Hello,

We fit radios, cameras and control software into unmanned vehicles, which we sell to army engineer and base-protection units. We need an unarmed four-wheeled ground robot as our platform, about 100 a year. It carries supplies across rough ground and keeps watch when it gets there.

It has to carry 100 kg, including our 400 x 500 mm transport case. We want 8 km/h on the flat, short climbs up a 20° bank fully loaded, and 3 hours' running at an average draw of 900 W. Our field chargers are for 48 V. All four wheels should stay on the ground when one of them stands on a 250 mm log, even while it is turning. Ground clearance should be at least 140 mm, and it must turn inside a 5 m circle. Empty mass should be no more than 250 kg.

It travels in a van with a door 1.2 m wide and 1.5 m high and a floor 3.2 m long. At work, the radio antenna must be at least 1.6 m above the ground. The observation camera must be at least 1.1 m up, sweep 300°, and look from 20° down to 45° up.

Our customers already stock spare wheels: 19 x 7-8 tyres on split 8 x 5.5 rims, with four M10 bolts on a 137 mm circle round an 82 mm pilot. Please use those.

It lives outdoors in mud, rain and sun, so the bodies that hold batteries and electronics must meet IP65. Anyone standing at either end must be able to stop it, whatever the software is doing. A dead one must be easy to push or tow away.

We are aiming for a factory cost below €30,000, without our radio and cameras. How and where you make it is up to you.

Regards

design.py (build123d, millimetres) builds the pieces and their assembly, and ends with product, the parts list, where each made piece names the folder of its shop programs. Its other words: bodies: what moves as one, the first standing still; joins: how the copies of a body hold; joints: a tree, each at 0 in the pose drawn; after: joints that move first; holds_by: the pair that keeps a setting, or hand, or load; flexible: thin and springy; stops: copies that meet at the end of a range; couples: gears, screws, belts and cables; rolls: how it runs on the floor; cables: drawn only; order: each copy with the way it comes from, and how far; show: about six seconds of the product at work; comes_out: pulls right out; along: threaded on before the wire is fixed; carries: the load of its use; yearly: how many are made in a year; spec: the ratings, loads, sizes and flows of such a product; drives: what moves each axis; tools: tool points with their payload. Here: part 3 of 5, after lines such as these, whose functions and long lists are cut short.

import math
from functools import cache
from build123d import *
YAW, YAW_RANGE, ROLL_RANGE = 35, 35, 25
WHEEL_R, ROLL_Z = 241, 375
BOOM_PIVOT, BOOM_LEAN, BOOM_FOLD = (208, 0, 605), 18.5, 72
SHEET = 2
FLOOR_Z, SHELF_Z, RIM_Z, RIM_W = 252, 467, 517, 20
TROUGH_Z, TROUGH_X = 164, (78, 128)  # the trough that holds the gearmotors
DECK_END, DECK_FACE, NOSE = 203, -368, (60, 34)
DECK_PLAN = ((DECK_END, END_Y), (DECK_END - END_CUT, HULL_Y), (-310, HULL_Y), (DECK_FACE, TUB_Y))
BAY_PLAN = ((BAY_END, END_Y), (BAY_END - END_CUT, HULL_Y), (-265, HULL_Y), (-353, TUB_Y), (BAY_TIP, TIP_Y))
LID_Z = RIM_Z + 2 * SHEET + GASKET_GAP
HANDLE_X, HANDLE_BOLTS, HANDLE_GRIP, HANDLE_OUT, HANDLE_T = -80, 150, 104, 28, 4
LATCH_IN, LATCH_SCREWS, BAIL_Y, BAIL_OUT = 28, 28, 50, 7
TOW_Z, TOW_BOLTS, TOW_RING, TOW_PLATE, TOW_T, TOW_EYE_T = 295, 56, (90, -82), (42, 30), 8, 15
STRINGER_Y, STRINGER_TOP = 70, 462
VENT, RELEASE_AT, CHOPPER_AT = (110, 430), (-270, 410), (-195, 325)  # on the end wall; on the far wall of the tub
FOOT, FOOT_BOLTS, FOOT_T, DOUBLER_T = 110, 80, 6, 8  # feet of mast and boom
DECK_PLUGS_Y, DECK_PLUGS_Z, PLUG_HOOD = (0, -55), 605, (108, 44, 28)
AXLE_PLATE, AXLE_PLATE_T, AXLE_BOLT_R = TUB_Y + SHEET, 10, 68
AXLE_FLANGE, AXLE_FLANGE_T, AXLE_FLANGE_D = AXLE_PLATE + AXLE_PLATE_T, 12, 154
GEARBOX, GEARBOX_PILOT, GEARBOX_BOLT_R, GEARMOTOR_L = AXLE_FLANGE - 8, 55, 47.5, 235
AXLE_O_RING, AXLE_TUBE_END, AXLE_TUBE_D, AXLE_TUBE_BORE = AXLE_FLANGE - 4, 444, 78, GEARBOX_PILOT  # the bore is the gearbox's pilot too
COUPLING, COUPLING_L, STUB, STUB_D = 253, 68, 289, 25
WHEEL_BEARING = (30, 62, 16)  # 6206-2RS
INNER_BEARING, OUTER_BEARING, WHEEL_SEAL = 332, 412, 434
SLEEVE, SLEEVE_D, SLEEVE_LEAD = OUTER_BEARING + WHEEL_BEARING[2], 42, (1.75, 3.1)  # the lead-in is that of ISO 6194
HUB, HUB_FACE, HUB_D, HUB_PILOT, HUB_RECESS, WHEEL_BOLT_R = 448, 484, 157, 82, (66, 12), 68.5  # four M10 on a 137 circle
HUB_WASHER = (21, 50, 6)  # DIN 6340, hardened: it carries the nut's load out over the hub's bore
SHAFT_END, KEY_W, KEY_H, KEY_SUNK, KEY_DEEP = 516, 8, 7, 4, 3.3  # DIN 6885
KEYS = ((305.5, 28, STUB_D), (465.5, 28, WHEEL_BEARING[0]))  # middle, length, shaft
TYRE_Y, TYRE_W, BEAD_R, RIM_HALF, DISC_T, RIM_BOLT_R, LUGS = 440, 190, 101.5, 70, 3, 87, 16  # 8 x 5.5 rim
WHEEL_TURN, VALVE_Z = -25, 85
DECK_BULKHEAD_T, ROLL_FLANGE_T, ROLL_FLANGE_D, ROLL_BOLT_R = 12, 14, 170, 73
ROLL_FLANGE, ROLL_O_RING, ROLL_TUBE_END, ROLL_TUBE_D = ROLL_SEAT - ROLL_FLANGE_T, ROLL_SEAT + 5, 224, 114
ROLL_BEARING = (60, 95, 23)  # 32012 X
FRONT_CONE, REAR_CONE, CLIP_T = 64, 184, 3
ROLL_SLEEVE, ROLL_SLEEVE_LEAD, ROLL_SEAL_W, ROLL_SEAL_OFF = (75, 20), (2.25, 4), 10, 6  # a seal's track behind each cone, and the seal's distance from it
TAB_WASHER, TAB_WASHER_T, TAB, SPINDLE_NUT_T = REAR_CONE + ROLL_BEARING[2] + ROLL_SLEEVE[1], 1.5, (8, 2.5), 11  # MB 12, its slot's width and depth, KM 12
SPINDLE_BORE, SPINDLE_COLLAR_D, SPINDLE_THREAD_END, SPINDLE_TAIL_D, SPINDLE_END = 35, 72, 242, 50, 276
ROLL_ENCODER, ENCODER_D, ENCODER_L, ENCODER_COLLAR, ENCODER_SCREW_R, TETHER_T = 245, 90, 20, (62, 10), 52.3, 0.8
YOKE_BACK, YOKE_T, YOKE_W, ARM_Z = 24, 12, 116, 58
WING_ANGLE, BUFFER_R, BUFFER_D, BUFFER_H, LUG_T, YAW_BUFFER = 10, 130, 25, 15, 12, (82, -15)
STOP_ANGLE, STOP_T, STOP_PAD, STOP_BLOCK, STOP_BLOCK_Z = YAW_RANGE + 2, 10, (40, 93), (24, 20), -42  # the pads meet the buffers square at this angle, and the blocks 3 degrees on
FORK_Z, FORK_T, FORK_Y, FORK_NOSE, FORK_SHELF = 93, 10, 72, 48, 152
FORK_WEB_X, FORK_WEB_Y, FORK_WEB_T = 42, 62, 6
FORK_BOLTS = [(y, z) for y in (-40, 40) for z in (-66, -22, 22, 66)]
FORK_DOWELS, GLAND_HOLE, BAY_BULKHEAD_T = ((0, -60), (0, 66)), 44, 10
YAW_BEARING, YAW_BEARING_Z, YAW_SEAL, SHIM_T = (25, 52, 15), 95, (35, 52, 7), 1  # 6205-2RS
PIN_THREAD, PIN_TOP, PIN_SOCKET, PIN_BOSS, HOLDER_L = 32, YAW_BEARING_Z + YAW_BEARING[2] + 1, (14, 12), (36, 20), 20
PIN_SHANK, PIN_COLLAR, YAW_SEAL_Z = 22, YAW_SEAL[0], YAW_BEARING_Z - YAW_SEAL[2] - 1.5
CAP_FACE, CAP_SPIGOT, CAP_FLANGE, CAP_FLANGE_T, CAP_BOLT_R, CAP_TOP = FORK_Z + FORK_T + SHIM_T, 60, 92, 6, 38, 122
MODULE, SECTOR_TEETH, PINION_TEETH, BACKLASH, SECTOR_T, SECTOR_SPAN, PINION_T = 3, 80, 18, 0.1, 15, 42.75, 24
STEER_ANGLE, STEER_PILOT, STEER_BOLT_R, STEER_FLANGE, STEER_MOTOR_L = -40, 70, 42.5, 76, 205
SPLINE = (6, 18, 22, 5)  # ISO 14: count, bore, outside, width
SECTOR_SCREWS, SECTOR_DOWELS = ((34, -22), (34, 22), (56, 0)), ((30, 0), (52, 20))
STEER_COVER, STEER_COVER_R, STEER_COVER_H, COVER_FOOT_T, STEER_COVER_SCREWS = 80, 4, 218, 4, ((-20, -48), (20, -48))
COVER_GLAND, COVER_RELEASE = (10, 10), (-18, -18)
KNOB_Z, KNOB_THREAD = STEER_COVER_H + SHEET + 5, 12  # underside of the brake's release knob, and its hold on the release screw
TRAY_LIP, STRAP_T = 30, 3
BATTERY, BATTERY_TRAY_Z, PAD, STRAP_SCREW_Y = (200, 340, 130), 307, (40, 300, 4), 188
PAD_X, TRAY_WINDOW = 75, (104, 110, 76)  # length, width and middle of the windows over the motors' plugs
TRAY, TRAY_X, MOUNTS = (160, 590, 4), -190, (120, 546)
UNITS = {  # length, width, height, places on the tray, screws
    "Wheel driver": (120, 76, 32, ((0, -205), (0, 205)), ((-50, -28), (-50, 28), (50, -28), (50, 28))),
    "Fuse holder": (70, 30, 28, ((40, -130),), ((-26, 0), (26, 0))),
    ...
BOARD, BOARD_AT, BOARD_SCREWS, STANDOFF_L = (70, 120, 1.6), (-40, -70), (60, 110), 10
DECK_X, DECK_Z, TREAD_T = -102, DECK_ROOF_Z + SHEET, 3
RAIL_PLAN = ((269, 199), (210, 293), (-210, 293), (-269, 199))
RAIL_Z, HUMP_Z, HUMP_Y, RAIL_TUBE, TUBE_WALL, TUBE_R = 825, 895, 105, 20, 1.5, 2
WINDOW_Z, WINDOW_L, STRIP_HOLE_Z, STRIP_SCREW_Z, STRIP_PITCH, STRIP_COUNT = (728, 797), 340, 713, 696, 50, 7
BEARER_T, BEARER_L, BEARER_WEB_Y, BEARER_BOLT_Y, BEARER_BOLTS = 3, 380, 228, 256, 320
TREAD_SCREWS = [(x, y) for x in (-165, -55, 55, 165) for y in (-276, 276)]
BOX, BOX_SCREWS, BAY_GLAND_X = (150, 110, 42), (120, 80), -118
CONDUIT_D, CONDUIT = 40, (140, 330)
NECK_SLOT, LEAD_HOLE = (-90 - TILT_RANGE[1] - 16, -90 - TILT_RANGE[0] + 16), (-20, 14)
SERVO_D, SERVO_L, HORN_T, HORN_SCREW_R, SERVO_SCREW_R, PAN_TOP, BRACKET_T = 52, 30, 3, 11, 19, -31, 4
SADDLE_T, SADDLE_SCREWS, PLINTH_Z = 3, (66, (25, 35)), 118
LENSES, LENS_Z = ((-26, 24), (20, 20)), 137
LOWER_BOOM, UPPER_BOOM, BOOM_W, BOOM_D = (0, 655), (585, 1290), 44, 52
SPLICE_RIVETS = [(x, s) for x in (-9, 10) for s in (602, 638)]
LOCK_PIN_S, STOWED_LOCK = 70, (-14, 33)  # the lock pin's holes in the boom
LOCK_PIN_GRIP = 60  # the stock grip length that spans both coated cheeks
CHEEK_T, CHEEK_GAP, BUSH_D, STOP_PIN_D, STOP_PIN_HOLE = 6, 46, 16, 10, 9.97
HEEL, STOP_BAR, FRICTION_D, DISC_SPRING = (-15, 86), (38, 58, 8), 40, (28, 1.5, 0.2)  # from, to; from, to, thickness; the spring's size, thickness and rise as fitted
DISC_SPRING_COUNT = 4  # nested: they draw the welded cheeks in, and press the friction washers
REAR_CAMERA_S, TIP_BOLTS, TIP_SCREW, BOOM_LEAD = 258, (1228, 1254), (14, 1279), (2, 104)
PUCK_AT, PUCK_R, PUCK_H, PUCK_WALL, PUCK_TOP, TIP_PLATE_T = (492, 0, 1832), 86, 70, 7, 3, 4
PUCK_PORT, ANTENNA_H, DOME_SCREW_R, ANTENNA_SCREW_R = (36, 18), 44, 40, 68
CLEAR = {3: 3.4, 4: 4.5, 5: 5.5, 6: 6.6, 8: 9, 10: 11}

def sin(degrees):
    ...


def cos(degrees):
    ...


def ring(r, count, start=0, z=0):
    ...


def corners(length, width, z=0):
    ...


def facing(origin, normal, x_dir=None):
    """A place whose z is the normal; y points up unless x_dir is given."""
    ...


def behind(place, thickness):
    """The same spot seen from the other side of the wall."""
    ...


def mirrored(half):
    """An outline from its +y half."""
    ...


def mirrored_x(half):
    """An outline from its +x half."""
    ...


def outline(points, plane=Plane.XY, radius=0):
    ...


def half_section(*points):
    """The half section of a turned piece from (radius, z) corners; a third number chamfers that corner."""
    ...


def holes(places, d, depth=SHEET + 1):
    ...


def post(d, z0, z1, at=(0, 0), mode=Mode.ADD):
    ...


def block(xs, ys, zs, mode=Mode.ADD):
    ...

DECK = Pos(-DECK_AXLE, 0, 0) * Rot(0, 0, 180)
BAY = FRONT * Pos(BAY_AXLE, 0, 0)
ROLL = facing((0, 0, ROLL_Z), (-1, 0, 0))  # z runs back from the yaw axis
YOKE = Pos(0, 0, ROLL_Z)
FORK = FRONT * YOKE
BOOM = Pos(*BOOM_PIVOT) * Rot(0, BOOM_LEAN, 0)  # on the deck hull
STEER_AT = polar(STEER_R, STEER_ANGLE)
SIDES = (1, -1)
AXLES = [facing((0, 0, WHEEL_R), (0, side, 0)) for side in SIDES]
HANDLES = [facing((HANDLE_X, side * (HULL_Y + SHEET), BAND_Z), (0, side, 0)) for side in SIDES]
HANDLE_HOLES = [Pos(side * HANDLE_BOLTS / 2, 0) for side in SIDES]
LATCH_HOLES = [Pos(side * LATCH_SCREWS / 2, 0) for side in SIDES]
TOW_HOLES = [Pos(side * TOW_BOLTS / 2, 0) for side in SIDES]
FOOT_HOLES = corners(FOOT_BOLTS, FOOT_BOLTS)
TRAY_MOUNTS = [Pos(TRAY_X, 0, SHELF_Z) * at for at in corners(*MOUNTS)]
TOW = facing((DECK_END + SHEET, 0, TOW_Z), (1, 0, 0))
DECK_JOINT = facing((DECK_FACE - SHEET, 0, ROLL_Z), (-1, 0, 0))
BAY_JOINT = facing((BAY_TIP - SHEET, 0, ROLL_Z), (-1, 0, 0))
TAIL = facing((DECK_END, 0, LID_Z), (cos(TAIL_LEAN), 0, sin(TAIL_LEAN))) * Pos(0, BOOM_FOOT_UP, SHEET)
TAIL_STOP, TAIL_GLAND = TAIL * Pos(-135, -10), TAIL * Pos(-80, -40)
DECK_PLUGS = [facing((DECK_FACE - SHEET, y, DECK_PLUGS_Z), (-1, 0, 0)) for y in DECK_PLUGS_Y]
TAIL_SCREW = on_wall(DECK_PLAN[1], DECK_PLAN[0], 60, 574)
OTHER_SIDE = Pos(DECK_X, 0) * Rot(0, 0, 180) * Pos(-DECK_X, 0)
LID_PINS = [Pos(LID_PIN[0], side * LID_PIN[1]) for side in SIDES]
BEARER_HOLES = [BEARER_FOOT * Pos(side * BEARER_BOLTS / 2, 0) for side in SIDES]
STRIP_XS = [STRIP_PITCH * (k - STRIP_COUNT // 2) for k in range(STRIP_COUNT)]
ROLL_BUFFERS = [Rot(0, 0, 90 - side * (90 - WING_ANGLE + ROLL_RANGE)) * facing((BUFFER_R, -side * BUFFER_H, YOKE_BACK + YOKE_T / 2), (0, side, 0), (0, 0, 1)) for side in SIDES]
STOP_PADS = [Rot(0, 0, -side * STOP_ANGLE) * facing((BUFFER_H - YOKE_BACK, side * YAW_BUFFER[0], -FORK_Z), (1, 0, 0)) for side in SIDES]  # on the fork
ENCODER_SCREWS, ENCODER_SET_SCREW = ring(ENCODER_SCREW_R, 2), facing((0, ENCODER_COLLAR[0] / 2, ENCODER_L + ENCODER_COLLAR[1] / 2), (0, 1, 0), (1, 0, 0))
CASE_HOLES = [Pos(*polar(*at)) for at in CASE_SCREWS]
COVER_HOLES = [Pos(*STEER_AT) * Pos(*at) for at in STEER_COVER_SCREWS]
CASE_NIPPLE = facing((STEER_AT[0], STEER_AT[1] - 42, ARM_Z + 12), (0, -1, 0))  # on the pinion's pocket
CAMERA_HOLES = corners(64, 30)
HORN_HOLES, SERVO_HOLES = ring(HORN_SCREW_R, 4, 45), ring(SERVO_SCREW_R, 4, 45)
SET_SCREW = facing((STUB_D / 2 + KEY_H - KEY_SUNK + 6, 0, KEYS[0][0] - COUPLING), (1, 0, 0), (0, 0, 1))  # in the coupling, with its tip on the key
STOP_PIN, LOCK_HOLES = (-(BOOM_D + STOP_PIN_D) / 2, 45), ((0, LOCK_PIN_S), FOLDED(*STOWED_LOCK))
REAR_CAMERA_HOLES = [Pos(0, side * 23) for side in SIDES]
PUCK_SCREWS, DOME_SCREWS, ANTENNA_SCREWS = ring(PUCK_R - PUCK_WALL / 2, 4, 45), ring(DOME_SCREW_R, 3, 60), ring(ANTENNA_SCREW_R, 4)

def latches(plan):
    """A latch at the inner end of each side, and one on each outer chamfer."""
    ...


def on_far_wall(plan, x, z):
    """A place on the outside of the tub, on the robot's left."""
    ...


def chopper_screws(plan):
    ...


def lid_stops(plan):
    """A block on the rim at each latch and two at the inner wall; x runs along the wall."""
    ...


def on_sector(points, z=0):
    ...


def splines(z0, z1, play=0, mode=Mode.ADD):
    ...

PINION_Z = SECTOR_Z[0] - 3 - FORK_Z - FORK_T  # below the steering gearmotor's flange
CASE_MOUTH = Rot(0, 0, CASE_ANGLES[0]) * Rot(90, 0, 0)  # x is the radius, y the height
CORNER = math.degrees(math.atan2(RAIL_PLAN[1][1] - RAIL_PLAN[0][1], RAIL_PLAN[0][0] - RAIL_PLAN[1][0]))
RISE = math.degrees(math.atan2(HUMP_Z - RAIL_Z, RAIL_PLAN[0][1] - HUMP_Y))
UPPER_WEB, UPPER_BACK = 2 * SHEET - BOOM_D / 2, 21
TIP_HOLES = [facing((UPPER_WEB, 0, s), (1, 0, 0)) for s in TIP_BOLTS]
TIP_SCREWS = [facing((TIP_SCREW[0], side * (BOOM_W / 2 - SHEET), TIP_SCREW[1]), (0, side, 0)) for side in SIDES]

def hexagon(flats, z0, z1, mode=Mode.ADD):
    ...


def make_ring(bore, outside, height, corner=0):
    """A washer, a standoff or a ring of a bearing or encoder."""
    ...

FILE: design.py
def make_latch():
    """An over-centre latch, closed: base, lever with a finger loop, and bail."""
    with BuildPart() as part:
        block((-20, 20), (-9, 9), (0, 2))
        extrude(outline([(-30, 5), (-22, 2), (16, 2), (16, 11), (-14, 13), (-30, 9)], Plane.YZ), 9, both=True)
        with BuildSketch(Plane.XY.offset(5)):
            with Locations((0, -42)):
                RectangleRounded(22, 32, 8)
                RectangleRounded(14, 24, 4, mode=Mode.SUBTRACT)
        extrude(amount=4)
        with Locations(*((x, (BAIL_Y + 10) / 2, BAIL_OUT) for x in (-6.5, 6.5))):
            Cylinder(1.8, BAIL_Y - 10, rotation=(90, 0, 0))
        with Locations((0, BAIL_Y, BAIL_OUT)):
            Cylinder(2, 18, rotation=(0, 90, 0))
        holes(LATCH_HOLES, CLEAR[4])
    return part.part


def make_lock_pin():
    length = LOCK_PIN_GRIP + 8
    with BuildPart() as part:
        revolve(half_section((0, -length), (3.98, -length, 1), (3.98, 0), (7, 0), (7, 12), (12, 16), (12, 22, 2), (0, 22)), Axis.Z)
    return part.part


# ================================================================ wheels
def tyre_section(*half):
    """A section that is the same on both sides of the middle plane, from (radius, z, corner radius) of one half."""
    points = [*half, *((r, -z, corner) for r, z, corner in reversed(half))]
    with BuildSketch(Plane.XZ) as sketch:
        Polygon(*(p[:2] for p in points), align=None)
        for r, z, corner in points:
            if corner:
                fillet(sketch.vertices().sort_by_distance((r, z, 0))[0], corner)
    return sketch.sketch


def make_tyre():
    """19 x 7-8, knobbed; z = 0 is its middle plane."""
    half, crown, bead = TYRE_W / 2, WHEEL_R - 13, BEAD_R - 2.2
    row = lambda r, turn: Plane(Rot(0, 0, 360 * turn / LUGS) * Plane.YZ.offset(r).location)
    with BuildPart() as part:
        for turn in range(LUGS):
            with BuildSketch(row(165, turn)):
                RectangleRounded(44, 40, 6)
                with Locations((0, -74), (0, 74)):
                    Rectangle(42, 52)
            with BuildSketch(row(200, turn + 0.5)):
                with Locations((0, -37), (0, 37)):
                    Rectangle(32, 40)
        extrude(amount=90)
        revolve(tyre_section((WHEEL_R, 24, 0), (WHEEL_R - 6, half, 26), (160, half, 0), (160, half - 10, 0), (crown - 7, half - 10, 38), (crown - 3, 22, 0)), Axis.Z, mode=Mode.INTERSECT)
        revolve(tyre_section((crown, 26, 0), (crown - 4, half - 7, 40), (145, half - 7, 70), (BEAD_R + 13, RIM_HALF, 0), (bead, RIM_HALF, 0), (bead, RIM_HALF - 12, 0),
                             (147, half - 13, 64), (crown - 10, half - 13, 35), (crown - 6, 26, 0)), Axis.Z)
    return part.part


def rim_half(depth):
    """One pressed half of a split rim; z = 0 is where the halves meet."""
    inner = BEAD_R - 2.5
    with BuildPart() as part:
        revolve(half_section((HUB_PILOT / 2, 0), (BEAD_R, 0, 3), (BEAD_R, depth), (BEAD_R + 12, depth), (BEAD_R + 14, depth + 5), (BEAD_R + 12, depth + 6), (BEAD_R + 10, depth + 2.5),
                             (inner, depth + 2.5, 2), (inner, DISC_T, 2), (HUB_PILOT / 2, DISC_T)), Axis.Z)
        holes(ring(WHEEL_BOLT_R, 4), CLEAR[10], DISC_T + 1)
        holes(ring(RIM_BOLT_R, 4, 45), CLEAR[8], DISC_T + 1)
    return part.part


def make_outer_rim():
    with BuildPart() as part:
        add(rim_half(TYRE_Y + RIM_HALF - HUB_FACE - DISC_T))
        with BuildSketch(Plane.XY.offset(DISC_T)):
            with PolarLocations(68, 4):
                with Locations((0, -23), (0, 23)):
                    SlotOverall(48, 9)
        extrude(amount=2.5, taper=35)
    return part.part


VALVE = Rot(0, 0, 22.5) * facing((BEAD_R, 0, VALVE_Z), (-1, 0, 0), (0, 0, 1))  # on the inner rim


def make_inner_rim():
    with BuildPart() as part:
        add(rim_half(HUB_FACE + DISC_T - TYRE_Y + RIM_HALF))
        holes([VALVE], 10, 4)
    return part.part


def make_tyre_valve():
    """The bent stem of the inner tube, with its rubber foot."""
    with BuildPart() as part:
        post(11, 0.3, 7)
        post(7.7, 7, 18)
        with Locations((14, 0, 14)):
            Cylinder(3.6, 28, rotation=(0, 90, 0))
    return part.part


def make_hub_cap():
    """z = 0 is the hub's face."""
    r, deep = HUB_RECESS[0] / 2, HUB_RECESS[1]
    top = SHAFT_END - HUB_FACE + 4
    with BuildPart() as part:
        revolve(half_section((r - 4, 3), (r + 0.5, 3, 1.5), (r + 0.5, deep), (r + 3, deep), (r + 3, deep + 2), (r - 1, deep + 2), (r - 3, top, 4), (0, top), (0, top - 2.5), (r - 6, top - 2.5, 3)), Axis.Z)
    return part.part


# ================================================================ bought drives, sensors and electrics
MOTOR_PLUGS = ((-158, 12), (-197, 10))  # power; brake and encoder
RELEASE_LEVER = (20, 46, -217)  # an eye of the brake's release lever; the lever is drawn as part of the motor


def make_wheel_gearmotor():
    """Pilot and flange, planetary gearbox, motor, brake and encoder cap, from z = 0 backward."""
    with BuildPart() as part:
        revolve(half_section((0, -20), (18, -20), (18, -2), (14, -2), (14, 4), (GEARBOX_PILOT / 2 - 0.01, 4, 0.5), (GEARBOX_PILOT / 2 - 0.01, 0), (54, 0), (54, -8), (40, -8), (40, -88), (42, -88), (42, -98), (38, -98), (38, -178),
                             (40, -178), (40, -212), (35, -212), (35, -GEARMOTOR_L, 3), (0, -GEARMOTOR_L)), Axis.Z)
        for z, half in MOTOR_PLUGS:
            block((-half, half), (35, 52), (z - half, z + half))
        block((-RELEASE_LEVER[0] - 4, RELEASE_LEVER[0] + 4), (30, RELEASE_LEVER[1] + 4), (RELEASE_LEVER[2] - 2, RELEASE_LEVER[2] + 2))
        holes(ring(GEARBOX_BOLT_R, 4, 45), CLEAR[6], 8)
    return part.part


def make_wheel_gearmotor_shaft():
    with BuildPart() as part:
        revolve(half_section((0, -19.9), (17.9, -19.9), (17.9, -2.1), (13.9, -2.1), (13.9, 5), (STUB_D / 2 - 0.01, 5), (STUB_D / 2 - 0.01, 40, 1), (0, 40)), Axis.Z)
        block((0, STUB_D / 2 + KEY_H - KEY_SUNK), (-KEY_W / 2, KEY_W / 2), (8, 38))
    return part.part


def make_steering_gearmotor():
    """Pilot and flange, planetary gearbox, motor, brake and encoder cap with the brake's release screw."""
    half, pilot = STEER_FLANGE / 2, STEER_PILOT / 2 - 0.01
    with BuildPart() as part:
        extrude(outline(mirrored([(half, half), (-half, half)]), radius=6), 8)
        revolve(half_section((0, -5), (pilot, -5, 0.5), (pilot, 4), (36, 4), (36, 92), (30, 92), (30, 166), (32, 166), (32, STEER_MOTOR_L, 2), (0, STEER_MOTOR_L)), Axis.Z)
        post(6, STEER_MOTOR_L - 4, KNOB_Z + KNOB_THREAD, COVER_RELEASE)
        post(25, -5, 25, mode=Mode.SUBTRACT)
        holes(ring(STEER_BOLT_R, 4, 45), CLEAR[6], 8)
    return part.part


def make_steering_gearmotor_shaft():
    end, shoulder, core = PINION_Z + 0.5, PINION_Z + PINION_T, SPLINE[1] / 2 - 0.01
    with BuildPart() as part:
        revolve(half_section((0, end), (core, end, 0.5), (core, shoulder), (12.4, shoulder), (12.4, 24.9), (0, 24.9)), Axis.Z)
        splines(end + 1, shoulder, 0.05)  # flanks d10 in H11; it centres on the ground bore
        holes([Pos(0, 0, end)], 6, 16)
    return part.part


def make_release_knob():
    """It turns the release screw of the steering's brake by hand; z = 0 is its underside."""
    with BuildPart() as part:
        revolve(half_section((0, 0), (7, 0), (7, 8), (16, 8, 1), (16, 20, 2), (0, 20)), Axis.Z)
        holes(ring(19, 6, z=20), 10, 13)
        post(6, -1, KNOB_THREAD + 1, mode=Mode.SUBTRACT)
    return part.part


def make_servo():
    with BuildPart() as part:
        revolve(half_section((0, 0), (SERVO_D / 2, 0, 1), (SERVO_D / 2, SERVO_L, 1), (16.2, SERVO_L), (16.2, SERVO_L - 9), (0, SERVO_L - 9)), Axis.Z)
        holes(SERVO_HOLES, 3, 7)
    return part.part


def make_servo_horn():
    with BuildPart() as part:
        post(32, SERVO_L - 8.9, SERVO_L + HORN_T)
        holes([Pos(0, 0, SERVO_L + HORN_T) * at for at in HORN_HOLES], 4, 8)
    return part.part


def make_roll_encoder():
    """It rides on its own bearings on the spindle; two spring arms reach forward to the housing and only keep it from turning."""
    r, foot = ENCODER_D / 2, ROLL_TUBE_END - ROLL_ENCODER
    with BuildPart() as part:
        add(make_ring(ENCODER_COLLAR[0] + 0.4, ENCODER_D, ENCODER_L))
        for side in SIDES:
            block((side * (r - 1), side * (r - 1 + TETHER_T)), (-7, 7), (foot, 4))
            block((side * (r - 1), side * ROLL_TUBE_D / 2), (-7, 7), (foot, foot + TETHER_T))
        holes([Pos(0, 0, foot) * at for at in ENCODER_SCREWS], CLEAR[4], 2)
    return part.part


def make_roll_encoder_rotor():
    with BuildPart() as part:
        add(make_ring(SPINDLE_TAIL_D, ENCODER_COLLAR[0], ENCODER_L + ENCODER_COLLAR[1]))
        holes([ENCODER_SET_SCREW], 6, 8)
    return part.part


def make_yaw_encoder():
    with BuildPart() as part:
        revolve(half_section((0, 0), (21, 0), (21, 11, 1), (0, 11)), Axis.Z)
        holes(ring(16, 2), CLEAR[3], 11)
    return part.part


TERMINALS = ((-70, -60), (-70, 60))  # plus, minus


def make_battery():
    with BuildPart() as part:
        extrude(outline(mirrored([(BATTERY[0] / 2, BATTERY[1] / 2), (-BATTERY[0] / 2, BATTERY[1] / 2)]), radius=10), BATTERY[2])
        chamfer(part.edges().group_by(Axis.Z)[-1], 4)
        for at in TERMINALS:
            post(18, BATTERY[2], BATTERY[2] + 10, at)
    return part.part


@cache
def make_unit(name):
    """A unit on the electronics tray, with tapped holes in its base and its terminals on top."""
    length, width, height, _, screws = UNITS[name]
    with BuildPart() as part:
        extrude(outline(mirrored([(length / 2, width / 2), (-length / 2, width / 2)]), radius=4), 10 if name == "Contactor" else height - 6)
        if name == "Contactor":
            post(width - 2, 10, height - 6)
            for x in (-11, 11):
                post(10, height - 6, height, (x, 0))
        elif name.endswith("driver"):
            for side in SIDES:
                block((side * (length / 2 - 18), side * (length / 2 - 2)), (6 - width / 2, width / 2 - 6), (height - 6, height))
            with Locations((0, 0, height - 4)):
                with GridLocations(1, 9, 1, 7):
                    Box(length - 44, 3, 4)
        else:
            for side in SIDES:
                block((side * 8, side * (length / 2 - 4)), (4 - width / 2, width / 2 - 4), (height - 6, height))
        holes([Pos(*at) for at in screws], 4, 8)
    return part.part


def make_equipment_box():
    with BuildPart() as part:
        extrude(outline(mirrored([(BOX[0] / 2, BOX[1] / 2), (-BOX[0] / 2, BOX[1] / 2)]), radius=6), BOX[2])
        with Locations((10, 0, BOX[2])):
            with GridLocations(1, 12, 1, 8):
                Box(BOX[0] - 20, 6, 16, mode=Mode.SUBTRACT)
        holes(corners(*BOX_SCREWS), 4, 8)
    return part.part


def panel_part(thread, length, *profile):
    """A part for a round hole: its thread runs behind z = 0, and the profile is what shows."""
    with BuildPart() as part:
        revolve(half_section((0, -length), (thread / 2, -length, 0.8), (thread / 2, 0), *profile), Axis.Z)
    return part.part


def make_plug(d=16):
    return panel_part(d, 14, (d / 2 + 2.5, 0), (d / 2 + 2.5, 13, 1), (d / 2, 13), (d / 2 - 2, 22), (0, 22))


def make_capped_socket(d=16):
    return panel_part(d, 14, (d / 2 + 2.5, 0), (d / 2 + 2.5, 11, 1.5), (0, 11))


def make_brake_release():
    """A T-handle that is pulled out and turned to lock; it is drawn pushed in, in one piece"""
    with BuildPart() as part:
        add(panel_part(16, 34, (11, 0), (11, 8, 1), (5, 8), (5, 24), (0, 24)))
        with Locations((0, 0, 28)):
            Cylinder(7, 60, rotation=(0, 90, 0))
    return part.part


def make_stop_button():
    return panel_part(22, 36, (14, 0), (14, 8), (9, 8), (9, 14), (16, 14), (16, 20), (10, 26), (0, 26))


def make_lamp():
    return panel_part(12, 16, (7.5, 0), (7.5, 3), (4, 8), (0, 8))


def make_vent():
    return panel_part(12, 10, (8.5, 0), (8.5, 7, 1.5), (0, 7))

def make_key_switch():
    with BuildPart() as part:
        add(panel_part(22, 34, (19, 0), (19, 8, 2), (0, 8)))
        block((-17, 17), (-4, 4), (8, 22))
    return part.part


def make_driving_camera():
    return panel_part(16, 18, (14, 0), (14, 24, 1), (9, 24), (8, 21), (0, 21))


def make_gland():
    with BuildPart() as part:
        hexagon(19, 0, 3.5)
        revolve(half_section((0, -8), (8, -8), (8, 2), (7.6, 2), (7.6, 5.5), (10.6, 5.5), (10.6, 20), (7.6, 25), (0, 25)), Axis.Z)
        Hole(4)
    return part.part


HARNESS_D = 11  # the cables through the joint and to the steering motor


def make_steering_gland():
    with BuildPart() as part:
        hexagon(24, 0, 5)
        revolve(half_section((0, -9), (10, -9), (10, 5), (12, 5), (12, 24, 3), (0, 24)), Axis.Z)
        Hole(HARNESS_D / 2)
    return part.part


def make_joint_gland():
    with BuildPart() as part:
        hexagon(29, 0, 6)
        revolve(half_section((0, -10), (12.5, -10), (12.5, 6), (15.5, 6), (15.5, 30, 4), (0, 30)), Axis.Z)
        Hole(HARNESS_D / 2)
    return part.part


def make_spindle_grommet():
    with BuildPart() as part:
        revolve(half_section((0, -2), (21, -2), (21, 0), (SPINDLE_BORE / 2 + 0.8, 0), (SPINDLE_BORE / 2 + 0.8, 14, 2), (0, 14)), Axis.Z)
        Hole(HARNESS_D / 2)
    return part.part


def make_conduit_grommet():
    with BuildPart() as part:
        revolve(half_section((3.5, 2), (CONDUIT_D / 2, 2, 1), (CONDUIT_D / 2, 0), (CONDUIT_D / 2 - 1, 0), (CONDUIT_D / 2 - 1, -12, 1.5), (3.5, -12)), Axis.Z)
    return part.part


def make_grommet(cable, wall):
    bore, neck, under = cable / 2, LEAD_HOLE[1] / 2, -wall
    with BuildPart() as part:
        revolve(half_section((bore, under - 1), (neck + 1, under - 1), (neck + 1, under), (neck, under), (neck, 0), (neck + 2, 0), (neck + 2, 1.5, 0.5), (bore, 1.5)), Axis.Z)
    return part.part


def make_head_camera():
    with BuildPart() as part:
        block((-45, 45), (-26, 22), (0, 38))
        for x, d in LENSES:
            with Locations((x, 26, LENS_Z - PLINTH_Z)):
                Cylinder(d / 2, 13, rotation=(90, 0, 0))
        holes(CAMERA_HOLES, 4, 8)
    return part.part


def make_dome_camera():
    with BuildPart() as part:
        with Locations((0, 0, 2)):
            Sphere(56, arc_size2=-12, align=None)
        post(124, -12, 0)
        holes(DOME_SCREWS, 4, 8)
    return part.part


def make_radio_head():
    with BuildPart() as part:
        revolve(half_section((0, 10), (48, 10), (48, 0), (74, 0), (74, 10), (58, 12), (58, ANTENNA_H, 5), (0, ANTENNA_H)), Axis.Z)
        holes(ANTENNA_SCREWS, 4, 8)
    return part.part


def make_rear_camera():
    """z = 0 is its flange, on the back of the boom."""
    half = BOOM_W / 2 - SHEET
    with BuildPart() as part:
        extrude(outline(mirrored_x([(half, -29), (half, 29)]), radius=4), 2)
        extrude(outline([(-17, 1), (17, 1), (17, 36), (-17, 32)], Plane.YZ), half, both=True)
        post(20, 29, 39)
        holes(REAR_CAMERA_HOLES, CLEAR[4])
    return part.part


# ================================================================ where each copy stands, what it is joined to, and the order of assembly
PLACES, JOINS, ORDER = {}, [], []
WHEELS = ["deck right wheel", "deck left wheel", "bay left wheel", "bay right wheel"]
BODIES = {name: [] for name in ["deck hull", "yoke", "bay hull", *WHEELS, "steering pinion", "head pan", "head tilt", "boom", "boom pin"]}
FLIP, UPRIGHT = Rot(180, 0, 0), Rot(90, 0, 0)


def point(frame, *xyz):
    return [round(v, 3) for v in (frame * Pos(*xyz)).position]


def way(frame, *xyz):
    return [round(v, 5) for v in (frame * Pos(*xyz)).position - frame.position]


def stand(piece, body, place):
    PLACES.setdefault(piece, []).append(place)
    BODIES[body].append(name := f"{piece}-{len(PLACES[piece])}")
    return name


def bring(steps, names, frame, *moves):
    """A step of the order; the moves lead from the place outward, in the frame given."""
    if not steps:
        steps.append({"put": names})
    elif len(moves) == 1:
        length = Vector(moves[0]).length
        steps.append({"put": names, "from": way(frame, *(v / length for v in moves[0])), "travel": round(length, 1)})
    else:
        steps.append({"put": names, "path": [way(frame, *move) for move in moves]})


def join(kind, names, *others):
    JOINS.extend([name, other, kind] for name in names for other in others)


def fit(steps, piece, body, places, *moves, frame=None, **joins):
    """Copies of a piece, each brought along moves in its own frame (down its z if none is given); joins name what they are fixed to."""
    names, first = [], len(steps)
    for place in places if isinstance(places, list) else [places]:
        names.append(stand(piece, body, place))
        bring(steps, names[-1:], frame or place, *(moves or [(0, 0, 50)]))
        same = [step for step in steps[first:-1] if {**step, "put": 0} == {**steps[-1], "put": 0}]
        if same:
            same[0]["put"] += steps.pop()["put"]
    for kind, others in joins.items():
        join(kind, names, *others)
    return names


def fit_unit(steps, parts, frame, *moves):
    """The fixed and the moving part of one bought unit."""
    names = [stand(*part) for part in parts]
    bring(steps, names, frame, *moves)
    return names


def fit_group(steps, name, group, frame, *moves):
    steps.append({"group": name, "steps": group})
    bring(steps, [f"@{name}"], frame, *moves)


def fit_in_panel(steps, piece, nut, body, places, thickness=SHEET):
    names = fit(steps, piece, body, places)
    fit(steps, nut, body, [behind(place, thickness) for place in places], (0, 0, 38))
    return names


def fit_clinch_nuts(steps, piece, body, places, sheet):
    fit(steps, piece, body, [behind(place, SHEET) for place in places], (0, 0, 40), press=sheet)


def build_hull(steps, name, hull, plan):
    """The weldment, with the fittings that go on before the drives; gives its bulkhead and its rim."""
    # Plates, bulkheads and doublers are seal-welded all round, and thread lock seals the screws in them
    body, sides = f"{name.lower()} hull", ("near", "far") if plan == DECK_PLAN else ("far", "near")
    belly = fit(steps, f"{name} belly", body, hull)
    walls = [fit(steps, f"{name} {which} side", body, hull, (0, side * 100, 0), weld=belly)[0] for side, which in zip(SIDES, sides)]
    end = fit(steps, f"{name} end wall", body, hull, (100, 0, 0), weld=belly + walls)
    inner = fit(steps, f"{name} inner wall", body, hull, (-200, 0, 0), weld=belly + walls)
    for axle, wall in zip(AXLES, walls):
        fit(steps, "Axle plate", body, hull * axle * Pos(0, 0, AXLE_PLATE), (0, 0, 90), weld=[wall])
    if plan == DECK_PLAN:
        bulkhead = fit(steps, "Deck bulkhead", body, hull * DECK_JOINT, weld=inner)
        fit(steps, "Buffer lug", body, [ROLL * at for at in ROLL_BUFFERS], (-60, 0, 0), weld=bulkhead)
    else:
        bulkhead = fit(steps, "Bay bulkhead", body, hull * BAY_JOINT * Pos(0, 0, -SHEET), (0, 0, -10), (0, 260, 0), weld=inner)
    floor, tray = hull * Pos(0, 0, BATTERY_TRAY_Z), []
    channel = fit(tray, "Battery tray", body, floor, weld=walls)
    fit_clinch_nuts(tray, "Clinch nut M6", body, [floor * Pos(0, side * STRAP_SCREW_Y) for side in SIDES], channel)
    fit_group(steps, f"{body} battery tray", tray, floor, (0, 0, 230))
    webs = [hull * Pos(0, side * STRINGER_Y + SHEET / 2) * UPRIGHT for side in SIDES]
    fit(steps, f"{name} stringer", body, webs, (0, 280, 0), weld=belly + inner + channel + (bulkhead if plan == BAY_PLAN else []))
    if plan == DECK_PLAN:
        backing = fit(steps, "Tow backing", body, hull * TOW * Pos(0, 0, -SHEET - TOW_T), (0, 0, -10), (0, 260, 0), weld=end)
        fit(steps, "Tow stringer", body, [hull * Pos(0, side * (TOW_PLATE[0] + SHEET / 2) + SHEET / 2) * UPRIGHT for side in SIDES], (0, 280, 0), weld=belly + end + channel + backing)
    top = []
    rim = fit(top, f"{name} rim", body, hull * Pos(0, 0, RIM_Z), weld=walls + end + inner)
    fit(top, "Lid stop", body, [hull * at for at in lid_stops(plan)], weld=rim)
    fit(top, "Lid pin", body, [hull * at * Pos(0, 0, RIM_Z) for at in LID_PINS], (0, 0, -20), weld=rim)
    fit_group(steps, f"{body} rim", top, hull, (0, 0, 50))
    for latch, wall in zip(latches(plan), walls + end + end):
        fit_clinch_nuts(steps, "Blind nut M4", body, [hull * latch * at for at in LATCH_HOLES], [wall])
    for handle, wall in zip(HANDLES, walls):
        fit_clinch_nuts(steps, "Blind nut M6", body, [hull * handle * at for at in HANDLE_HOLES], [wall])
    for side, wall in zip(SIDES, walls):
        fit_clinch_nuts(steps, "Blind nut M6", body, [hull * at for at in TRAY_MOUNTS if side * at.position.Y > 0], [wall])
    fit_in_panel(steps, "Brake release", "Panel nut M16", body, [hull * on_far_wall(plan, *RELEASE_AT)])
    fit(steps, "Drain plug", body, hull * Pos(0, 0, TROUGH_Z - SHEET) * FLIP, snap=belly)
    fit_in_panel(steps, "Vent", "Panel nut M12", body, [hull * facing((plan[0][0] + SHEET, *VENT), (1, 0, 0))])
    fit(steps, "Handle", body, [hull * handle for handle in HANDLES])
    fit(steps, "Handle screw, thread lock", body, [hull * handle * at * Pos(0, 0, HANDLE_T) for handle in HANDLES for at in HANDLE_HOLES])
    return bulkhead, rim


def build_tow_eye(steps):
    tow, eye = DECK * TOW, []
    plate = fit(eye, "Tow plate", "deck hull", tow)
    fit(eye, "Tow eye", "deck hull", tow * facing((0, 0, TOW_T), (-1, 0, 0), (0, 0, 1)), (50, 0, 0), weld=plate)
    fit_group(steps, "tow eye", eye, tow, (0, 0, 50))
    fit(steps, "Tow bolt, thread lock", "deck hull", [tow * at * Pos(0, 0, TOW_T) for at in TOW_HOLES])


def build_axle(steps, axle, body, wheel):
    """A drive module, bolted in from outside; the hub follows, so that the driver reaches the flange's screws. The bearings are pressed on by their inner rings, and slide into the housing."""
    at = lambda station: axle * Pos(0, 0, station)
    turned = lambda station: at(station) * Rot(0, 0, WHEEL_TURN)
    keys = [turned(middle) * facing((d / 2 - KEY_SUNK, 0, 0), (1, 0, 0), (0, 0, 1)) for middle, _, d in KEYS]
    bearing = lambda station: [("Wheel bearing inner ring", wheel, at(station)), ("Wheel bearing outer ring", body, at(station))]
    module, keyed = [], []
    tube = fit(module, "Axle housing", body, at(GEARBOX))
    fit(module, "O-ring", body, at(AXLE_O_RING), (0, 0, -20), snap=tube)  # stretched into its groove
    shaft = fit(keyed, "Wheel shaft", wheel, turned(STUB))
    rings = [fit_unit(keyed, bearing(INNER_BEARING), axle, (0, 0, 190))]
    fit(keyed, "Bearing spacer", wheel, at(INNER_BEARING + WHEEL_BEARING[2]), (0, 0, 170))
    fit(keyed, "Outer spacer", body, at(INNER_BEARING + WHEEL_BEARING[2]), (0, 0, 170))
    rings.append(fit_unit(keyed, bearing(OUTER_BEARING), axle, (0, 0, 110)))
    for inner, _ in rings:
        join("press", [inner], *shaft)
    fit(keyed, "Key", wheel, keys[0], press=shaft)
    fit(keyed, "Coupling", wheel, turned(COUPLING), (0, 0, -90))
    fit(keyed, "Set screw, thread lock", wheel, turned(COUPLING) * SET_SCREW)
    fit_group(module, f"{wheel} shaft", keyed, axle, (0, 0, 200))
    fit(module, "Wheel circlip", body, at(SLEEVE + 0.2), (0, 0, 90), snap=tube)
    fit(module, "Seal sleeve", wheel, at(SLEEVE), (0, 0, 90))
    fit(module, "Wheel seal", body, at(WHEEL_SEAL), (0, 0, 90), press=tube)
    fit(module, "Key", wheel, keys[1], press=shaft)
    fit_unit(module, [("Wheel gearmotor", body, at(GEARBOX)), ("Wheel gearmotor shaft", wheel, turned(GEARBOX))], axle, (0, 0, -60))
    fit(module, "Gearbox screw, thread lock", body, [behind(at(GEARBOX) * hole, 8) for hole in ring(GEARBOX_BOLT_R, 4, 45)], (0, 0, 250))
    fit_group(steps, f"{wheel} drive", module, axle, (0, 0, 330))
    fit(steps, "Axle screw, thread lock", body, [at(AXLE_FLANGE + AXLE_FLANGE_T) * hole for hole in ring(AXLE_BOLT_R, 6)], (0, 0, 80))
    hub = fit(steps, "Hub", wheel, turned(HUB), (0, 0, 70))
    fit(steps, "Hub washer", wheel, at(HUB_FACE))
    fit(steps, "Lock nut M20", wheel, at(HUB_FACE + HUB_WASHER[2]))
    fit(steps, "Hub cap", wheel, at(HUB_FACE), press=hub)


def build_wheel(steps, axle, wheel):
    disc, group = axle * Pos(0, 0, HUB_FACE + DISC_T) * Rot(0, 0, WHEEL_TURN), []
    inner = fit(group, "Inner rim", wheel, disc * FLIP)
    fit(group, "Tyre valve", wheel, disc * FLIP * VALVE, (0, 0, 40), press=inner)  # it comes in with the tyre's tube, which is not drawn
    tyre = fit(group, "Tyre", wheel, axle * Pos(0, 0, TYRE_Y), (0, 0, 200), press=inner)  # the tube's air seats the beads
    fit(group, "Outer rim", wheel, disc, (0, 0, 80), press=tyre)
    fit(group, "Rim bolt", wheel, [disc * at for at in ring(RIM_BOLT_R, 4, 45, DISC_T)], (0, 0, 70))
    fit(group, "Lock nut M8", wheel, [behind(disc * at, DISC_T) for at in ring(RIM_BOLT_R, 4, 45)], (0, 0, 150))
    fit_group(steps, wheel, group, axle, (0, 0, 180))
    fit(steps, "Wheel bolt, thread lock", wheel, [disc * at for at in ring(WHEEL_BOLT_R, 4, 0, DISC_T)], (0, 0, 80))


def build_roll_pivot(steps):
    """The bearings are packed with grease for life, between two seals."""
    at, housing, yoke = lambda station: ROLL * Pos(0, 0, station), [], []
    cones = (at(FRONT_CONE), at(REAR_CONE + ROLL_BEARING[2]) * FLIP)
    sleeves = [place * Pos(0, 0, -ROLL_SLEEVE[1]) for place in cones]
    tube = fit(housing, "Roll housing", "deck hull", at(ROLL_FLANGE))
    fit(housing, "O-ring", "deck hull", at(ROLL_O_RING), (0, 0, 190), snap=tube)
    for place in cones:
        fit(housing, "Roll circlip", "deck hull", place * Pos(0, 0, ROLL_BEARING[2]), (0, 0, -60), snap=tube)
        _, cup = fit_unit(housing, [("Roll bearing cone", "yoke", place), ("Roll bearing cup", "deck hull", place)], place, (0, 0, -60))
        join("press", [cup], *tube)
        fit(housing, "Roll seal", "deck hull", place * Pos(0, 0, -ROLL_SEAL_OFF - ROLL_SEAL_W), (0, 0, -30), press=tube)
    fit_group(steps, "roll housing", housing, ROLL, (0, 0, -230))
    fit(steps, "Roll flange bolt, thread lock", "deck hull", [at(ROLL_FLANGE) * hole * FLIP for hole in ring(ROLL_BOLT_R, 8, 22.5)], (0, 0, 70))
    fit(steps, "Buffer", "deck hull", [ROLL * place for place in ROLL_BUFFERS], (0, 0, 12), (-50, 0, 0))
    back = fit(yoke, "Yoke back", "yoke", at(YOKE_BACK))
    spindle = fit(yoke, "Spindle", "yoke", at(YOKE_BACK), weld=back)
    arms = fit(yoke, "Lower arm", "yoke", YOKE * Pos(0, 0, -ARM_Z - YOKE_T), (50, 0, 0), weld=back) + fit(yoke, "Upper arm", "yoke", YOKE * Pos(0, 0, ARM_Z), (50, 0, 0), weld=back)
    for half, arm in zip((FLIP, Pos()), arms):
        fit(yoke, "Pin boss", "yoke", YOKE * half * Pos(0, 0, ARM_Z) * FLIP, (0, 0, 30), (70, 0, 0), weld=[arm])
    fit(yoke, "Stop block", "yoke", [at(YOKE_BACK) * Pos(side * YAW_BUFFER[0], STOP_BLOCK_Z) * FLIP for side in SIDES], weld=back)
    fit(yoke, "Yoke cheek", "yoke", [YOKE * Pos(0, FORK_WEB_T / 2 + side * 49) * UPRIGHT for side in SIDES], (110, 0, 0), weld=back + arms)
    fit(yoke, "Buffer", "yoke", [at(YOKE_BACK) * Pos(side * YAW_BUFFER[0], YAW_BUFFER[1]) * FLIP for side in SIDES], (0, 0, 110))
    fit(yoke, "Spindle grommet", "yoke", at(YOKE_BACK), (0, 0, -120), press=spindle)
    fit(yoke, "Dowel", "yoke", [YOKE * place for place in on_sector(SECTOR_DOWELS, ARM_Z + 1)], press=arms[1:])
    fit(yoke, "Sector", "yoke", YOKE * on_sector([(0, 0)], ARM_Z + YOKE_T)[0])
    fit(yoke, "Sector screw, thread lock", "yoke", [YOKE * place for place in on_sector(SECTOR_SCREWS, ARM_Z + YOKE_T + SECTOR_T)])
    fit(yoke, "Roll sleeve", "yoke", sleeves[0], (0, 0, 240), glue=spindle)  # retaining compound seals its bore
    fit_group(steps, "yoke", yoke, ROLL, (0, 0, -270))
    fit(steps, "Roll sleeve", "yoke", sleeves[1], (0, 0, 72), (0, 200, 0), frame=ROLL)
    fit(steps, "Tab washer", "yoke", at(TAB_WASHER), (0, 0, 52), (0, 200, 0))
    fit(steps, "Spindle nut", "yoke", at(TAB_WASHER + TAB_WASHER_T), (0, 0, 50), (0, 200, 0))  # outside the housing, where a hook spanner sets the bearings
    encoder = at(ROLL_ENCODER)
    fit_unit(steps, [("Roll encoder", "deck hull", encoder), ("Roll encoder rotor", "yoke", encoder)], ROLL, (0, 0, 55), (0, 220, 0))
    fit(steps, "Roll encoder screw, thread lock", "deck hull", [at(ROLL_TUBE_END + TETHER_T) * hole for hole in ENCODER_SCREWS], (0, 0, 60))
    fit(steps, "Set screw, thread lock", "yoke", encoder * ENCODER_SET_SCREW)


def build_fork(steps, bulkhead):
    joint, fork, guard = BAY * BAY_JOINT, [], []
    fit(steps, "Joint gland", "bay hull", joint * Pos(0, 0, -SHEET))
    fit(steps, "Dowel", "bay hull", [joint * Pos(*at, -SHEET - BAY_BULKHEAD_T + 1) for at in FORK_DOWELS], press=bulkhead)
    back = fit(fork, "Fork back", "bay hull", joint)
    lower = fit(fork, "Lower fork plate", "bay hull", FORK * Pos(0, 0, -FORK_Z - FORK_T), (-50, 0, 0), weld=back)
    pads = fit(fork, "Stop pad", "bay hull", [FORK * at for at in STOP_PADS], (0, 50, 0), weld=lower)
    for side, pad in zip(SIDES, pads):
        fit(fork, "Fork web", "bay hull", FORK * Pos(0, FORK_WEB_T / 2 + side * (FORK_WEB_Y + FORK_WEB_T / 2)) * UPRIGHT, (0, 170, 0), weld=[*back, *lower, pad])
    fit(fork, "Upper fork plate", "bay hull", FORK * Pos(0, 0, FORK_Z), (-50, 0, 0), weld=back)
    fit_group(steps, "fork", fork, joint, (0, 0, 50))
    fit(steps, "Fork screw, thread lock", "bay hull", [joint * Pos(*at, FORK_T) for at in FORK_BOLTS], (0, 0, 230))
    case = fit(guard, "Pinion guard", "bay hull", FORK)
    fit(guard, "Insert", "bay hull", [FORK * Pos(0, 0, FORK_Z) * at for at in COVER_HOLES + CASE_HOLES], press=case)  # set in hot
    fit(guard, "Sector wiper", "bay hull", FORK * CASE_MOUTH, glue=case)
    fit(guard, "Nipple insert", "bay hull", FORK * CASE_NIPPLE, press=case)
    fit(guard, "Grease nipple", "bay hull", FORK * CASE_NIPPLE)
    fit_group(steps, "pinion guard", guard, FORK, (-230, 0, 0))
    fit(steps, "Gear case screw, thread lock", "bay hull", [FORK * Pos(0, 0, FORK_Z + FORK_T) * at for at in CASE_HOLES])


def build_yaw_pivot(steps):
    for name, half in (("lower", FLIP), ("upper", Pos())):
        face, cap = FORK * half * Pos(0, 0, CAP_FACE), []
        pin = fit(steps, "Yaw pin", "yoke", YOKE * half * Pos(0, 0, ARM_Z + YOKE_T), (0, 0, 80))  # with thread lock
        if name == "upper":
            socket = YOKE * Pos(0, 0, PIN_TOP - PIN_SOCKET[1])
            fit(steps, "Encoder magnet", "yoke", socket * Pos(0, 0, HOLDER_L - 3), glue=fit(steps, "Magnet holder", "yoke", socket, glue=pin))
        fit(steps, "Yaw shim", "bay hull", face * Pos(0, 0, -SHIM_T))
        housing, seat = fit(cap, "Yaw cap", "bay hull", face), FORK * half * Pos(0, 0, YAW_BEARING_Z)
        inner, outer = fit_unit(cap, [("Yaw bearing inner ring", "yoke", seat), ("Yaw bearing outer ring", "bay hull", seat)], seat, (0, 0, -40))
        join("press", [outer], *housing)
        join("glue", [inner], *pin)  # it slides on, in medium-strength retaining compound, so no force passes through the balls
        fit(cap, "Yaw seal", "bay hull", FORK * half * Pos(0, 0, YAW_SEAL_Z), (0, 0, -40), press=housing)
        fit_group(steps, f"{name} yaw cap", cap, face, (0, 0, 50))
        fit(steps, "Yaw cap screw, thread lock", "bay hull", [face * at for at in ring(CAP_BOLT_R, 4, 45, CAP_FLANGE_T)])
    fit(steps, "Yaw encoder", "bay hull", FORK * Pos(0, 0, CAP_TOP))
    fit(steps, "Yaw encoder screw, thread lock", "bay hull", [FORK * at for at in ring(16, 2, 0, CAP_TOP + 11)])
    steer = FORK * Pos(*STEER_AT, FORK_Z + FORK_T)
    meshed = steer * Rot(0, 0, STEER_ANGLE + 180 / PINION_TEETH + YAW * SECTOR_TEETH / PINION_TEETH)
    drive, cover, top = [], [], steer * Pos(0, 0, STEER_COVER_H + SHEET)
    fit_unit(drive, [("Steering gearmotor", "bay hull", steer), ("Steering gearmotor shaft", "steering pinion", meshed)], steer)
    fit(drive, "Pinion", "steering pinion", meshed * Pos(0, 0, PINION_Z), (0, 0, -50))
    fit(drive, "Pinion washer", "steering pinion", meshed * Pos(0, 0, PINION_Z) * FLIP)
    fit(drive, "Pinion screw, thread lock", "steering pinion", behind(meshed * Pos(0, 0, PINION_Z), 2))
    fit_group(steps, "steering drive", drive, steer, (0, 0, 90))
    fit(steps, "Steering motor screw, thread lock", "bay hull", [steer * at for at in ring(STEER_BOLT_R, 4, 45, 8)], (0, 0, 230))
    tube = fit(cover, "Steering cover", "bay hull", steer)
    lid = fit(cover, "Steering cover top", "bay hull", top * Pos(0, 0, -SHEET), weld=tube)
    fit(cover, "Steering cover foot", "bay hull", steer, (0, -40, 0), weld=tube)
    fit(cover, "Steering gland", "bay hull", top * Pos(*COVER_GLAND))
    fit(cover, "Panel nut M20", "bay hull", behind(top * Pos(*COVER_GLAND), SHEET), (0, 0, 230))
    fit(cover, "Release grommet", "bay hull", top * Pos(*COVER_RELEASE), snap=lid)
    fit_group(steps, "steering cover", cover, steer, (0, 0, 240))
    fit(steps, "Steering cover screw, thread lock", "bay hull", [steer * Pos(*at, COVER_FOOT_T) for at in STEER_COVER_SCREWS], (0, 0, 250))
    fit(steps, "Release knob", "bay hull", steer * Pos(*COVER_RELEASE, KNOB_Z), glue=["Steering gearmotor-1"])  # with thread lock


TRAY_TOP = Pos(TRAY_X, 0, SHELF_Z + TRAY[2])
BOARD_TOP = TRAY_TOP * Pos(*BOARD_AT, STANDOFF_L - TRAY[2] + BOARD[2])
BATTERY_TOP = Pos(0, 0, BATTERY_TRAY_Z + PAD[2] + BATTERY[2])


def chopper(plan):
    """It lies in heat paste on the inside of the tub's wall."""
    return behind(on_far_wall(plan, *CHOPPER_AT), SHEET)


def build_electrics(steps, hull, plan, body):
    floor, top, tray = hull * Pos(0, 0, BATTERY_TRAY_Z), hull * TRAY_TOP, []
    fit(steps, "Brake chopper", body, hull * chopper(plan), (0, 0, 50), (0, -230, 0))
    fit(steps, "Sealing screw M4, thread lock", body, [hull * at for at in chopper_screws(plan)])
    fit(steps, "Battery pad", body, [floor * Pos(side * PAD_X, 0) for side in SIDES], (0, 0, 230), glue=[name for name in BODIES[body] if name.startswith("Battery tray")])
    battery = fit(steps, "Battery", body, floor * Pos(0, 0, PAD[2]), (0, 0, 230))
    fit(steps, "Battery pad", body, hull * BATTERY_TOP, (0, 0, 100), glue=battery)
    fit(steps, "Battery strap", body, floor * Rot(0, 0, 90), (0, 0, 230))
    fit(steps, "Frame screw, thread lock", body, [floor * Pos(0, side * STRAP_SCREW_Y, STRAP_T) for side in SIDES], (0, 0, 230))
    plate = fit(tray, "Electronics tray", body, top)
    if hull is BAY:
        fit(tray, "Standoff", body, [top * Pos(*BOARD_AT, -TRAY[2]) * at for at in corners(*BOARD_SCREWS)], (0, 0, -30), press=plate)
        fit(tray, "Controller board", body, hull * BOARD_TOP * Pos(0, 0, -BOARD[2]))
        fit(tray, "Board screw, nylon patch", body, [hull * BOARD_TOP * at for at in corners(*BOARD_SCREWS)])
    for name, (*_, places, screws) in UNITS.items():
        if places and name not in (("Terminal block",) if hull is BAY else ("Converter", "Steering driver")):
            fit(tray, name, body, [top * Pos(*place) for place in places], (0, 0, 60))
            fit(tray, "Unit screw, nylon patch", body, [behind(top * Pos(*place) * Pos(*at), TRAY[2]) for place in places for at in screws])
    fit_group(steps, f"{body} electronics", tray, hull, (0, 0, 3), (20, 0, 0), (0, 0, 80))
    fit(steps, "Frame screw, thread lock", body, [top * at for at in corners(*MOUNTS)], (0, 0, 70))


def fit_keepers(steps, hull, plan, body, roof, end):
    for latch, wall in zip(latches(plan), (roof, roof, end, end)):
        fit(steps, "Keeper", body, hull * latch * facing((0, BAIL_Y, 0), (-1, 0, 0), (0, 0, 1)), (40, 0, 0), weld=wall)


def close_hull(steps, name, hull, plan, rim, lid):
    body = f"{name.lower()} hull"
    fit(steps, f"{name} gasket", body, hull * Pos(0, 0, RIM_Z + SHEET), glue=rim)
    fit_group(steps, f"{name.lower()} lid", lid, hull, (0, 0, 250))
    for latch in latches(plan):
        fit(steps, "Latch", body, hull * latch, (0, 5.5, 0), (0, 0, 30))
        fit(steps, "Cover screw, thread lock", body, [hull * latch * at * Pos(0, 0, 2) for at in LATCH_HOLES], (0, 0, 25))


def build_rail(steps):
    middle, rail = DECK * Pos(DECK_X, 0), []
    turns, level = [middle, middle * Rot(0, 0, 180)], Pos(0, 0, RAIL_Z - RAIL_TUBE / 2)
    end_x = RAIL_PLAN[0][0] - RAIL_TUBE / 2
    sides = fit(rail, "Rail side", "deck hull", turns[0])
    ends = fit(rail, "Rail tail", "deck hull", turns[0], (60, 0, 0), weld=sides) + fit(rail, "Rail head", "deck hull", turns[1], (60, 0, 0), weld=sides)
    sides += fit(rail, "Rail side", "deck hull", turns[1], (0, 60, 0), weld=ends)
    long = [fit(rail, "Side tube", "deck hull", turn * level * Pos(*RAIL_PLAN[1]) * Rot(0, 0, 180), (0, 0, 100), weld=[side])[0] for turn, side in zip(turns, sides)]
    for k, (turn, end) in enumerate(zip(turns, ends)):
        risers = []
        for side, flip, spin in ((1, Pos(), Pos()), (-1, FLIP, Rot(0, 0, 180))):
            corner = fit(rail, "Corner tube", "deck hull", turn * level * flip * Pos(*RAIL_PLAN[0]) * Rot(0, 0, 180 - CORNER), (0, 0, 100), frame=middle, weld=[end, long[k if side > 0 else 1 - k]])
            rising = turn * Pos(end_x, 0) * spin * facing((0, RAIL_PLAN[0][1], RAIL_Z), (1, 0, 0), (0, -cos(RISE), sin(RISE)))
            risers += fit(rail, "Rising tube", "deck hull", rising, (0, 0, 120), frame=middle, weld=[end, *corner])
        fit(rail, "Top tube", "deck hull", turn * facing((end_x, HUMP_Y, HUMP_Z), (1, 0, 0), (0, -1, 0)), (0, -40, 0), weld=[end, *risers])
    fit_group(steps, "rail", rail, DECK, (0, 0, 80))
    screws = [turn * facing((x, RAIL_PLAN[1][1] + SHEET, STRIP_SCREW_Z), (0, 1, 0)) for turn in turns for x in STRIP_XS]
    fit(steps, "Deck screw", "deck hull", screws)
    fit(steps, "Lock nut M5", "deck hull", [behind(at, SHEET + BEARER_T) for at in screws])


def build_boom(steps):
    frame, puck, foot, boom, closure, upper, housing = DECK * BOOM, DECK * Pos(*PUCK_AT), [], [], [], [], []
    across = lambda points, y, side=1: [frame * facing((x, side * y, s), (0, side, 0), (1, 0, 0)) for x, s in points]
    plate = fit(foot, "Foot plate", "deck hull", DECK * TAIL)
    cheeks = fit(foot, "Boom cheek", "deck hull", [frame * Pos(0, CHEEK_T / 2 + side * (CHEEK_GAP + CHEEK_T) / 2) * UPRIGHT for side in SIDES], (0, 0, 50), frame=DECK * TAIL, weld=plate)
    fit(foot, "Stop bar", "deck hull", frame * Rot(0, BOOM_FOLD, 0) * facing((BOOM_D / 2, 0, 0), (1, 0, 0)), (0, 60, 0), weld=cheeks)
    fit(foot, "Stop pin", "deck hull", across([STOP_PIN], -30), (0, 0, 90), press=cheeks)
    fit_group(steps, "boom foot", foot, DECK * TAIL, (0, 0, 50))
    fit(steps, "Foot screw, thread lock", "deck hull", [DECK * TAIL * at * Pos(0, 0, FOOT_T) for at in FOOT_HOLES], (0, 0, 120))
    lower = fit(boom, "Lower boom", "boom", frame)
    heel = fit(boom, "Heel block", "boom", frame, (70, 0, 0), weld=lower)
    back, camera = frame * facing((BOOM_D / 2, 0, 0), (1, 0, 0)), Pos(0, REAR_CAMERA_S)
    closing = fit(closure, "Lower back", "boom", back, weld=lower + heel)
    fit_clinch_nuts(closure, "Blind nut M4", "boom", [back * camera * at for at in REAR_CAMERA_HOLES], closing)
    fit_group(boom, "lower back", closure, back, (0, 0, 50))
    fit(boom, "Boom grommet", "boom", across([BOOM_LEAD], BOOM_W / 2, -1), snap=lower)
    fit(upper, "Upper back", "boom", frame * facing((UPPER_BACK, 0, 0), (1, 0, 0)), weld=fit(upper, "Upper boom", "boom", frame))
    fit_group(boom, "upper boom", upper, frame, (70, 0, 0))
    fit(boom, "Rivet", "boom", [at for side in SIDES for at in across(SPLICE_RIVETS, BOOM_W / 2, side)], (0, 0, 20))
    fit(boom, "Rear camera", "boom", back * camera)
    fit(boom, "Cover screw, thread lock", "boom", [back * camera * at * Pos(0, 0, 2) for at in REAR_CAMERA_HOLES])
    floor = puck * Pos(0, 0, TIP_PLATE_T)
    fit(housing, "Tip plate", "boom", puck)
    fit(housing, "Dome camera", "boom", puck, (0, 0, -100))
    fit(housing, "Unit screw, nylon patch", "boom", [floor * at for at in DOME_SCREWS])
    fit(housing, "Radio head", "boom", floor)
    fit(housing, "Unit screw, nylon patch", "boom", [puck * at * FLIP for at in ANTENNA_SCREWS], (0, 0, 100))
    fit(housing, "Boom housing", "boom", floor, (0, 0, 70))
    fit(housing, "Tapping screw", "boom", [puck * at * FLIP for at in PUCK_SCREWS], (0, 0, 100))
    fit(boom, "Boom cap", "boom", puck, (0, 0, 50), frame=frame)
    fit(boom, "Tapping screw", "boom", [frame * at for at in TIP_SCREWS])
    fit_group(boom, "boom housing", housing, puck, (-80, 0, 0))
    fit(boom, "Tip screw", "boom", [behind(frame * at, SHEET + TIP_PLATE_T) for at in TIP_HOLES], (0, 0, 18), (80, 0, 0))
    fit(boom, "Lock nut M5", "boom", [frame * at for at in TIP_HOLES], (0, 0, 70))
    fit(boom, "Boom bush", "boom", across([(0, 0)], 0.2 - BOOM_W / 2), (0, 0, 60), press=heel)
    fit(boom, "Friction washer", "boom", [across([(0, 0)], BOOM_W / 2, side)[0] for side in SIDES], glue=lower)
    fit_group(steps, "boom", boom, frame, (90, 0, 90))
    fit(steps, "Boom bolt", "deck hull", across([(0, 0)], CHEEK_GAP / 2 + CHEEK_T), (0, 0, 90))
    nut, (_, thickness, rise) = across([(0, 0)], CHEEK_GAP / 2 + CHEEK_T, -1)[0], DISC_SPRING
    for k in range(DISC_SPRING_COUNT):
        fit(steps, "Disc spring", "deck hull", nut * Pos(0, 0, k * thickness), (0, 0, 25))
    fit(steps, "Lock nut M10", "deck hull", nut * Pos(0, 0, DISC_SPRING_COUNT * thickness + rise), (0, 0, 25))
    fit(steps, "Lock pin", "boom pin", across([(0, LOCK_PIN_S)], CHEEK_GAP / 2 + CHEEK_T, -1), (0, 0, 80))

def build_deck_lid():
    lid, body = [], "deck hull"
    roof = fit(lid, "Deck roof", body, DECK)
    gable = fit(lid, "Deck gable", body, DECK, (-90, 0, 0), weld=roof)
    tail = fit(lid, "Deck tail", body, DECK, (90, 0, 0), weld=roof)
    doubler = fit(lid, "Foot doubler", body, DECK * TAIL * Pos(0, 0, -SHEET), (0, 0, -10), (0, -170, -40), weld=tail)
    fit(lid, "Lid stringer", body, [DECK * Pos(0, side * (FOOT + SHEET) / 2 + SHEET / 2) * UPRIGHT for side in SIDES], (0, -170, 0), weld=roof + gable + tail + doubler)
    fit(lid, "Deck rim", body, DECK * Pos(0, 0, LID_Z - SHEET), (0, 0, -50), weld=roof + gable + tail)
    fit_keepers(lid, DECK, DECK_PLAN, body, roof, tail)
    fit(lid, "Plug hood", body, DECK * Pos(DECK_FACE - SHEET - PLUG_HOOD[2] / 2, sum(DECK_PLUGS_Y) / 2, DECK_PLUGS_Z + 4) * Rot(0, 0, 90), (0, 50, 0), weld=gable)
    for piece, nut, place in zip(("Link plug", "Deck socket"), (16, 22), DECK_PLUGS):
        fit_in_panel(lid, piece, f"Panel nut M{nut}", body, [DECK * place])
    fit_clinch_nuts(lid, "Blind nut M4", body, [DECK * TAIL_SCREW], tail)
    fit(lid, "Earth screw, thread lock", body, DECK * TAIL_SCREW)
    fit_in_panel(lid, "Stop button", "Panel nut M22", body, [DECK * TAIL_STOP])
    fit_in_panel(lid, "Gland", "Panel nut M16", body, [DECK * TAIL_GLAND])
    feet = [DECK * turn * at for turn in (Pos(), OTHER_SIDE) for at in BEARER_HOLES]
    fit_clinch_nuts(lid, "Blind nut M6", body, feet, roof)
    fit(lid, "Deck bearer", body, [DECK * turn * Pos(DECK_X, 0) for turn in (Pos(), OTHER_SIDE)], (0, 0, 110))
    fit(lid, "Bearer washer", body, [at * Pos(0, 0, BEARER_T) for at in feet], (0, 0, 130))
    fit(lid, "Bright screw M6, thread lock", body, [at * Pos(0, 0, BEARER_T + 1.6) for at in feet], (0, 0, 130))
    fit(lid, "Tread plate", body, DECK * Pos(DECK_X, 0, DECK_Z))
    screws = [DECK * Pos(DECK_X + x, y, DECK_Z + TREAD_T) for x, y in TREAD_SCREWS]
    fit(lid, "Deck screw", body, screws)
    fit(lid, "Lock nut M5", body, [behind(at, TREAD_T + BEARER_T) for at in screws], (0, 0, 40))
    build_rail(lid)
    build_boom(lid)
    return lid
